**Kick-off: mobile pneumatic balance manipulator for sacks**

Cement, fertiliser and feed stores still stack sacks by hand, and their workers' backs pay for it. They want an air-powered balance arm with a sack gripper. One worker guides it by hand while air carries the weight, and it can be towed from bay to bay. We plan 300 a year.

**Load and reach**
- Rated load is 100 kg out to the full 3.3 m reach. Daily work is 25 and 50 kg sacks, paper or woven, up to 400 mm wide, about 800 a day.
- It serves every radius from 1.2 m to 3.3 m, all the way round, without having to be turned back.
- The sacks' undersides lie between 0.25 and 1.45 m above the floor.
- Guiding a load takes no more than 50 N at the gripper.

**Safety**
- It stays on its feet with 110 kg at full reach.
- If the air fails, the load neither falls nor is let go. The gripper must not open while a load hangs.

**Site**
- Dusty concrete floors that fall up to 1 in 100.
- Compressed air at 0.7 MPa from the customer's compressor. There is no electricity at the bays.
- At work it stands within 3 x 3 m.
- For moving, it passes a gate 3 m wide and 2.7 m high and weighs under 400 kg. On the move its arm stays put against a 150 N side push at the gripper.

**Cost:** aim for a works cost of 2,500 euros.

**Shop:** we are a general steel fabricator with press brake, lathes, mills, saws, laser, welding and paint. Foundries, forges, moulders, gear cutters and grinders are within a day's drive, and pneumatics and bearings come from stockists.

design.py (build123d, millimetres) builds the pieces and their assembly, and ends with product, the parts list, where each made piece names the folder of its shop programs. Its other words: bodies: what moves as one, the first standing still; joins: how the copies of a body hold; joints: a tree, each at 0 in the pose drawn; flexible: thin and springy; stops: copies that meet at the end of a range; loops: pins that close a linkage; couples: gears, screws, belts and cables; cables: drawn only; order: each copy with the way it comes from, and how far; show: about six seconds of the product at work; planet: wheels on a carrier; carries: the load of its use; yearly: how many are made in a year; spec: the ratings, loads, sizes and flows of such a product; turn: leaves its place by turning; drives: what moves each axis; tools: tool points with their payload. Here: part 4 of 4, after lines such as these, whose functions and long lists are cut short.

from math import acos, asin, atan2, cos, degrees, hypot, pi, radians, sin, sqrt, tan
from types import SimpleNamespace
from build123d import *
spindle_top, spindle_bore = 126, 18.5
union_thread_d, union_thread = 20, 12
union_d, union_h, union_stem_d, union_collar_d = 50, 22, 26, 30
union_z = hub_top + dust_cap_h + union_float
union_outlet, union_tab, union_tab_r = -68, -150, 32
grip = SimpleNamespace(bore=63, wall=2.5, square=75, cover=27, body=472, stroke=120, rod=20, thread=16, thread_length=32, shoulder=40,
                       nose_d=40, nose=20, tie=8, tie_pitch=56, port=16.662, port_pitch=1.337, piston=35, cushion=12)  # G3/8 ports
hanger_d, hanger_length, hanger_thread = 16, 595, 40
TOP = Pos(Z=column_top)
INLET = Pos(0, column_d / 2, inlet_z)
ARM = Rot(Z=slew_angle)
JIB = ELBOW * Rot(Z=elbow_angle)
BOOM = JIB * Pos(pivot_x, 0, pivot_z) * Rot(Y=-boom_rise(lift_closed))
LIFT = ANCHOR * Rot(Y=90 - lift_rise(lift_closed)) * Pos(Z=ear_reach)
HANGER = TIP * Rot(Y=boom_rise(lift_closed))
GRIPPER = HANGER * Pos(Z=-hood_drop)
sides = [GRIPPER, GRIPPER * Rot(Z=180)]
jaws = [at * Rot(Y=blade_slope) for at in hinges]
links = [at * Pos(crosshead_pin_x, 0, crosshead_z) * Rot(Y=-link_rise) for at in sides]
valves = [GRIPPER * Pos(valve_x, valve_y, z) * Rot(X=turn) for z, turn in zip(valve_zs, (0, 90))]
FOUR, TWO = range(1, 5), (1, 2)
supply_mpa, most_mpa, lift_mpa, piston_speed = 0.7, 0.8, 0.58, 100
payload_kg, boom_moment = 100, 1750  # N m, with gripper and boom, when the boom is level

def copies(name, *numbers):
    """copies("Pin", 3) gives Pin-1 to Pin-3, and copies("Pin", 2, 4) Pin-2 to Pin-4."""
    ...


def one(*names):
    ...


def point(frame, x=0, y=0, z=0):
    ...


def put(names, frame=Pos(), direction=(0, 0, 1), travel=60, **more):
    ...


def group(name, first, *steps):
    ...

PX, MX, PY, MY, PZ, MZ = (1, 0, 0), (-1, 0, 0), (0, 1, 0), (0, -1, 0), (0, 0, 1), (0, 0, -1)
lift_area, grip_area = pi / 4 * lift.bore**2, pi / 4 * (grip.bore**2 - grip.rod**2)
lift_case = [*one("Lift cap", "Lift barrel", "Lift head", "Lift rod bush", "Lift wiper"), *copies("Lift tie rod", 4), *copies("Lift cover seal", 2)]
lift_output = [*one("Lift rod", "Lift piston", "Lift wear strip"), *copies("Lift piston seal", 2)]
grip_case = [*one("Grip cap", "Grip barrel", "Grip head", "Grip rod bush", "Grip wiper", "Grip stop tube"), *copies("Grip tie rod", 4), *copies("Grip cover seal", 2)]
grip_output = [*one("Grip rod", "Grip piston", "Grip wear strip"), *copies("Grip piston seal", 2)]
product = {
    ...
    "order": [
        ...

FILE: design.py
        put("@arm", travel=140), put("Top cone-1"), put("Tab washer-1"), put("Slotted nut-1"),
        put("Dust cap-1"), put(copies("Cap screw", 3)), put("Union screw-1"), put([*one("Union stem", "Union body"), *copies("Union seal", 2)]), put("Grommet-1", direction=PY),
        # jib
        group("jib", "Jib post-1", put("Post cap-1"), put("Post cap-2", direction=MZ), put(one("Upper bar", "Lower bar"), JIB, MX), put(one("Jib eye", "Top eye"), JIB, MX),
              put("Jib diagonal-1", JIB, PY), put("Stop dog-1", direction=MZ), put("Lower collar-1"), put(one("Pivot lug", "Anchor lug"), JIB, PY), put(["Pivot lug-2", "Anchor lug-2"], JIB, MY)),
        put("Thrust washer-1"), put("Upper collar-1"), put("@jib", JIB, PX, 120), put("Elbow pin-1", direction=MZ, travel=290),
        put("Keeper-1", direction=MZ), put("Keeper screw-1", direction=MZ), put("Elbow washer-1", direction=MZ), put("Elbow screw-1", direction=MZ), put("Cross pin-1", JIB, PY),
        # boom and lift cylinder
        group("boom", "Boom tube-1", put("Boom eye-1", BOOM, MX), put("Boom fork-1", BOOM, PX), put("Lug pad-1", BOOM, MZ), put("Rod lug-1", BOOM, MZ),
              put("Rod bush-1", BOOM, PY), put("Boom bush-1", BOOM, PY), put("Boom bush-2", BOOM, MY)),
        put("@boom", JIB, PX, 80), put("Boom pin-1", JIB, PY, 100), put("Pin washer-1", JIB, MY), put("Pin nut-1", JIB, MY),
        group("lift cylinder", [*lift_case, *lift_output], put("Lift rod nut-1", LIFT), put("Clevis-1", LIFT), put(one("Check valve", "Silencer"), LIFT, MY)),
        put("@lift cylinder", JIB, MZ, 120), put(copies("Anchor spacer", 2), JIB, MZ), put(one("Anchor pin", "Rod pin"), JIB, PY, 100),
        put(copies("Pin washer", 2, 3), JIB, MY), put(copies("Pin nut", 2, 3), JIB, MY),
        put(copies("Hose clip", 3), ARM, MY), put(copies("Clip screw", 3), ARM, MY), put(copies("Hose clip", 4, 9), JIB, MY), put(copies("Clip screw", 4, 9), JIB, MY),
        # gripper, built on the bench
        *[group(f"jaw {k}", f"Jaw tube-{k}", put(f"Jaw lever-{2 * k - 1}", jaws[k - 1], PY, 130), put(f"Jaw lever-{2 * k}", jaws[k - 1], MY, 130), put(f"Jaw blade-{k}", jaws[k - 1], (1, 0, 1)),
                put(f"Jaw bush-{2 * k - 1}", jaws[k - 1], PY), put(f"Jaw bush-{2 * k}", jaws[k - 1], MY)) for k in TWO],
        group("linkage", "Crosshead-1", put("@jaw 1", sides[0], PX), put("@jaw 2", sides[1], PX),
              *[step for k in TWO for step in (put(f"Link-{2 * k - 1}", sides[k - 1], PY), put(f"Link-{2 * k}", sides[k - 1], MY), put(copies("Link pin", 2 * k - 1, 2 * k), sides[k - 1], PY, 100),
                                               put(copies("E-clip", 2 * k - 1, 2 * k), links[k - 1], MX, 20))]),
        group("swivel bearing", one("Thrust housing ring", "Thrust shaft ring"), put("Hanger collar-1", direction=MZ)),
        group("hanger rod", "Hanger rod-1", put("Twist pin-1", HANGER, PX)),
        group("hanger", "Swivel housing-1", put("@swivel bearing", direction=MZ), put("@hanger rod", direction=MZ, travel=hanger_length + 20),
              put("Hanger nut-1"), put(one("Rod end", "Rod end ball"))),
        *[group(f"valve {k}", name, put(copies("Valve fitting", 2 * k - 1, 2 * k), valves[k - 1], MX, 20), put(elbow, valves[k - 1], PZ, 20))
          for k, name, elbow in zip(TWO, one("Jaw valve", "Selector valve"), one("Supply elbow", "Lift elbow"))],
        group("gripper", "Hood-1", put("Side plate-1", GRIPPER, MY), put("Side plate-2", GRIPPER, PY), put("Handle-1", GRIPPER, PX), put("Valve plate-1", GRIPPER, MX), put("Regulator bracket-1"),
              put([*grip_case, *grip_output], travel=200), put(copies("Hood bolt", 4), direction=MZ), put("Grip rod nut-1", direction=MZ), put("@linkage", direction=MZ, travel=200),
              put(copies("Jaw shaft", 2), GRIPPER, PY, 320), put(["Shaft washer-1", "Shaft washer-4"], GRIPPER, PY), put(["Shaft screw-1", "Shaft screw-4"], GRIPPER, PY),
              put(["Shaft washer-2", "Shaft washer-3"], GRIPPER, MY), put(["Shaft screw-2", "Shaft screw-3"], GRIPPER, MY),
              put(copies("Hoop plug", 2), GRIPPER, MX, 20), put("@valve 1", GRIPPER, MX, 65), put(copies("Exhaust silencer", 2), direction=MZ, travel=20), put("@valve 2", GRIPPER, MX, 65), put(copies("Panel nut", 2), GRIPPER, PX),
              put("Interlock valve-1", GRIPPER, MX), put(copies("Interlock screw", 2), GRIPPER, PX), put(["Balance regulators-1", *copies("Regulator knob", 2)], GRIPPER, MX, 100),
              put(copies("Regulator screw", 2), GRIPPER, MY), put("Port elbow-1", GRIPPER, PX), put("Jaw check-1", GRIPPER, PY), put("Rod clip-1", GRIPPER, (1, -1, 0), 20),
              put("@hanger"), put(copies("Swivel screw", 4))),
        put("@gripper", JIB, PX, 80), put(copies("Tip spacer", 2), JIB, PX), put("Tip pin-1", JIB, PY, 80), put("Tip washer-1", JIB, MY), put("Tip nut-1", JIB, MY),
    ],
    "show": [
        {"move": {"grip": grip.stroke}, "seconds": 1},
        {"move": {"boom": 45, "hanger.turn": 45}, "seconds": 1.5},
        {"move": {"slew": 75, "elbow": 40, "twist": 45}, "seconds": 2},
        {"move": {"boom": 15, "hanger.turn": 15}, "seconds": 1},
        {"move": {"grip": 0}, "seconds": 0.8},
    ],
    "carries": [{"on": copies("Jaw blade", 2), "newtons": round(9.81 * payload_kg)}],
    "spec": {"grams": 348000,
             "loads": [{"in": name, "bar": 10 * most_mpa} for name in one("Lift barrel", "Grip barrel")],
             "flows": [{"of": "air", "bar": 10 * supply_mpa, "in": point(INLET, -95, 45), "out": point(INLET, 45, 45, -26), "bore": 6},
                       {"of": "air", "bar": 10 * supply_mpa, "in": point(TOP, z=spindle_top - 2 * union_thread + 4),
                        "out": point(ARM * TOP * Rot(Z=union_outlet), union_d / 2 + 14, 0, union_z + union_h / 2), "bore": 6}],
             "work": [{"drive": "lift", "by": "fluid", "out": "boom", "travel": 60, "newtons": 1000 * boom_moment, "rated": int(lift_mpa * lift_area)}]},
}
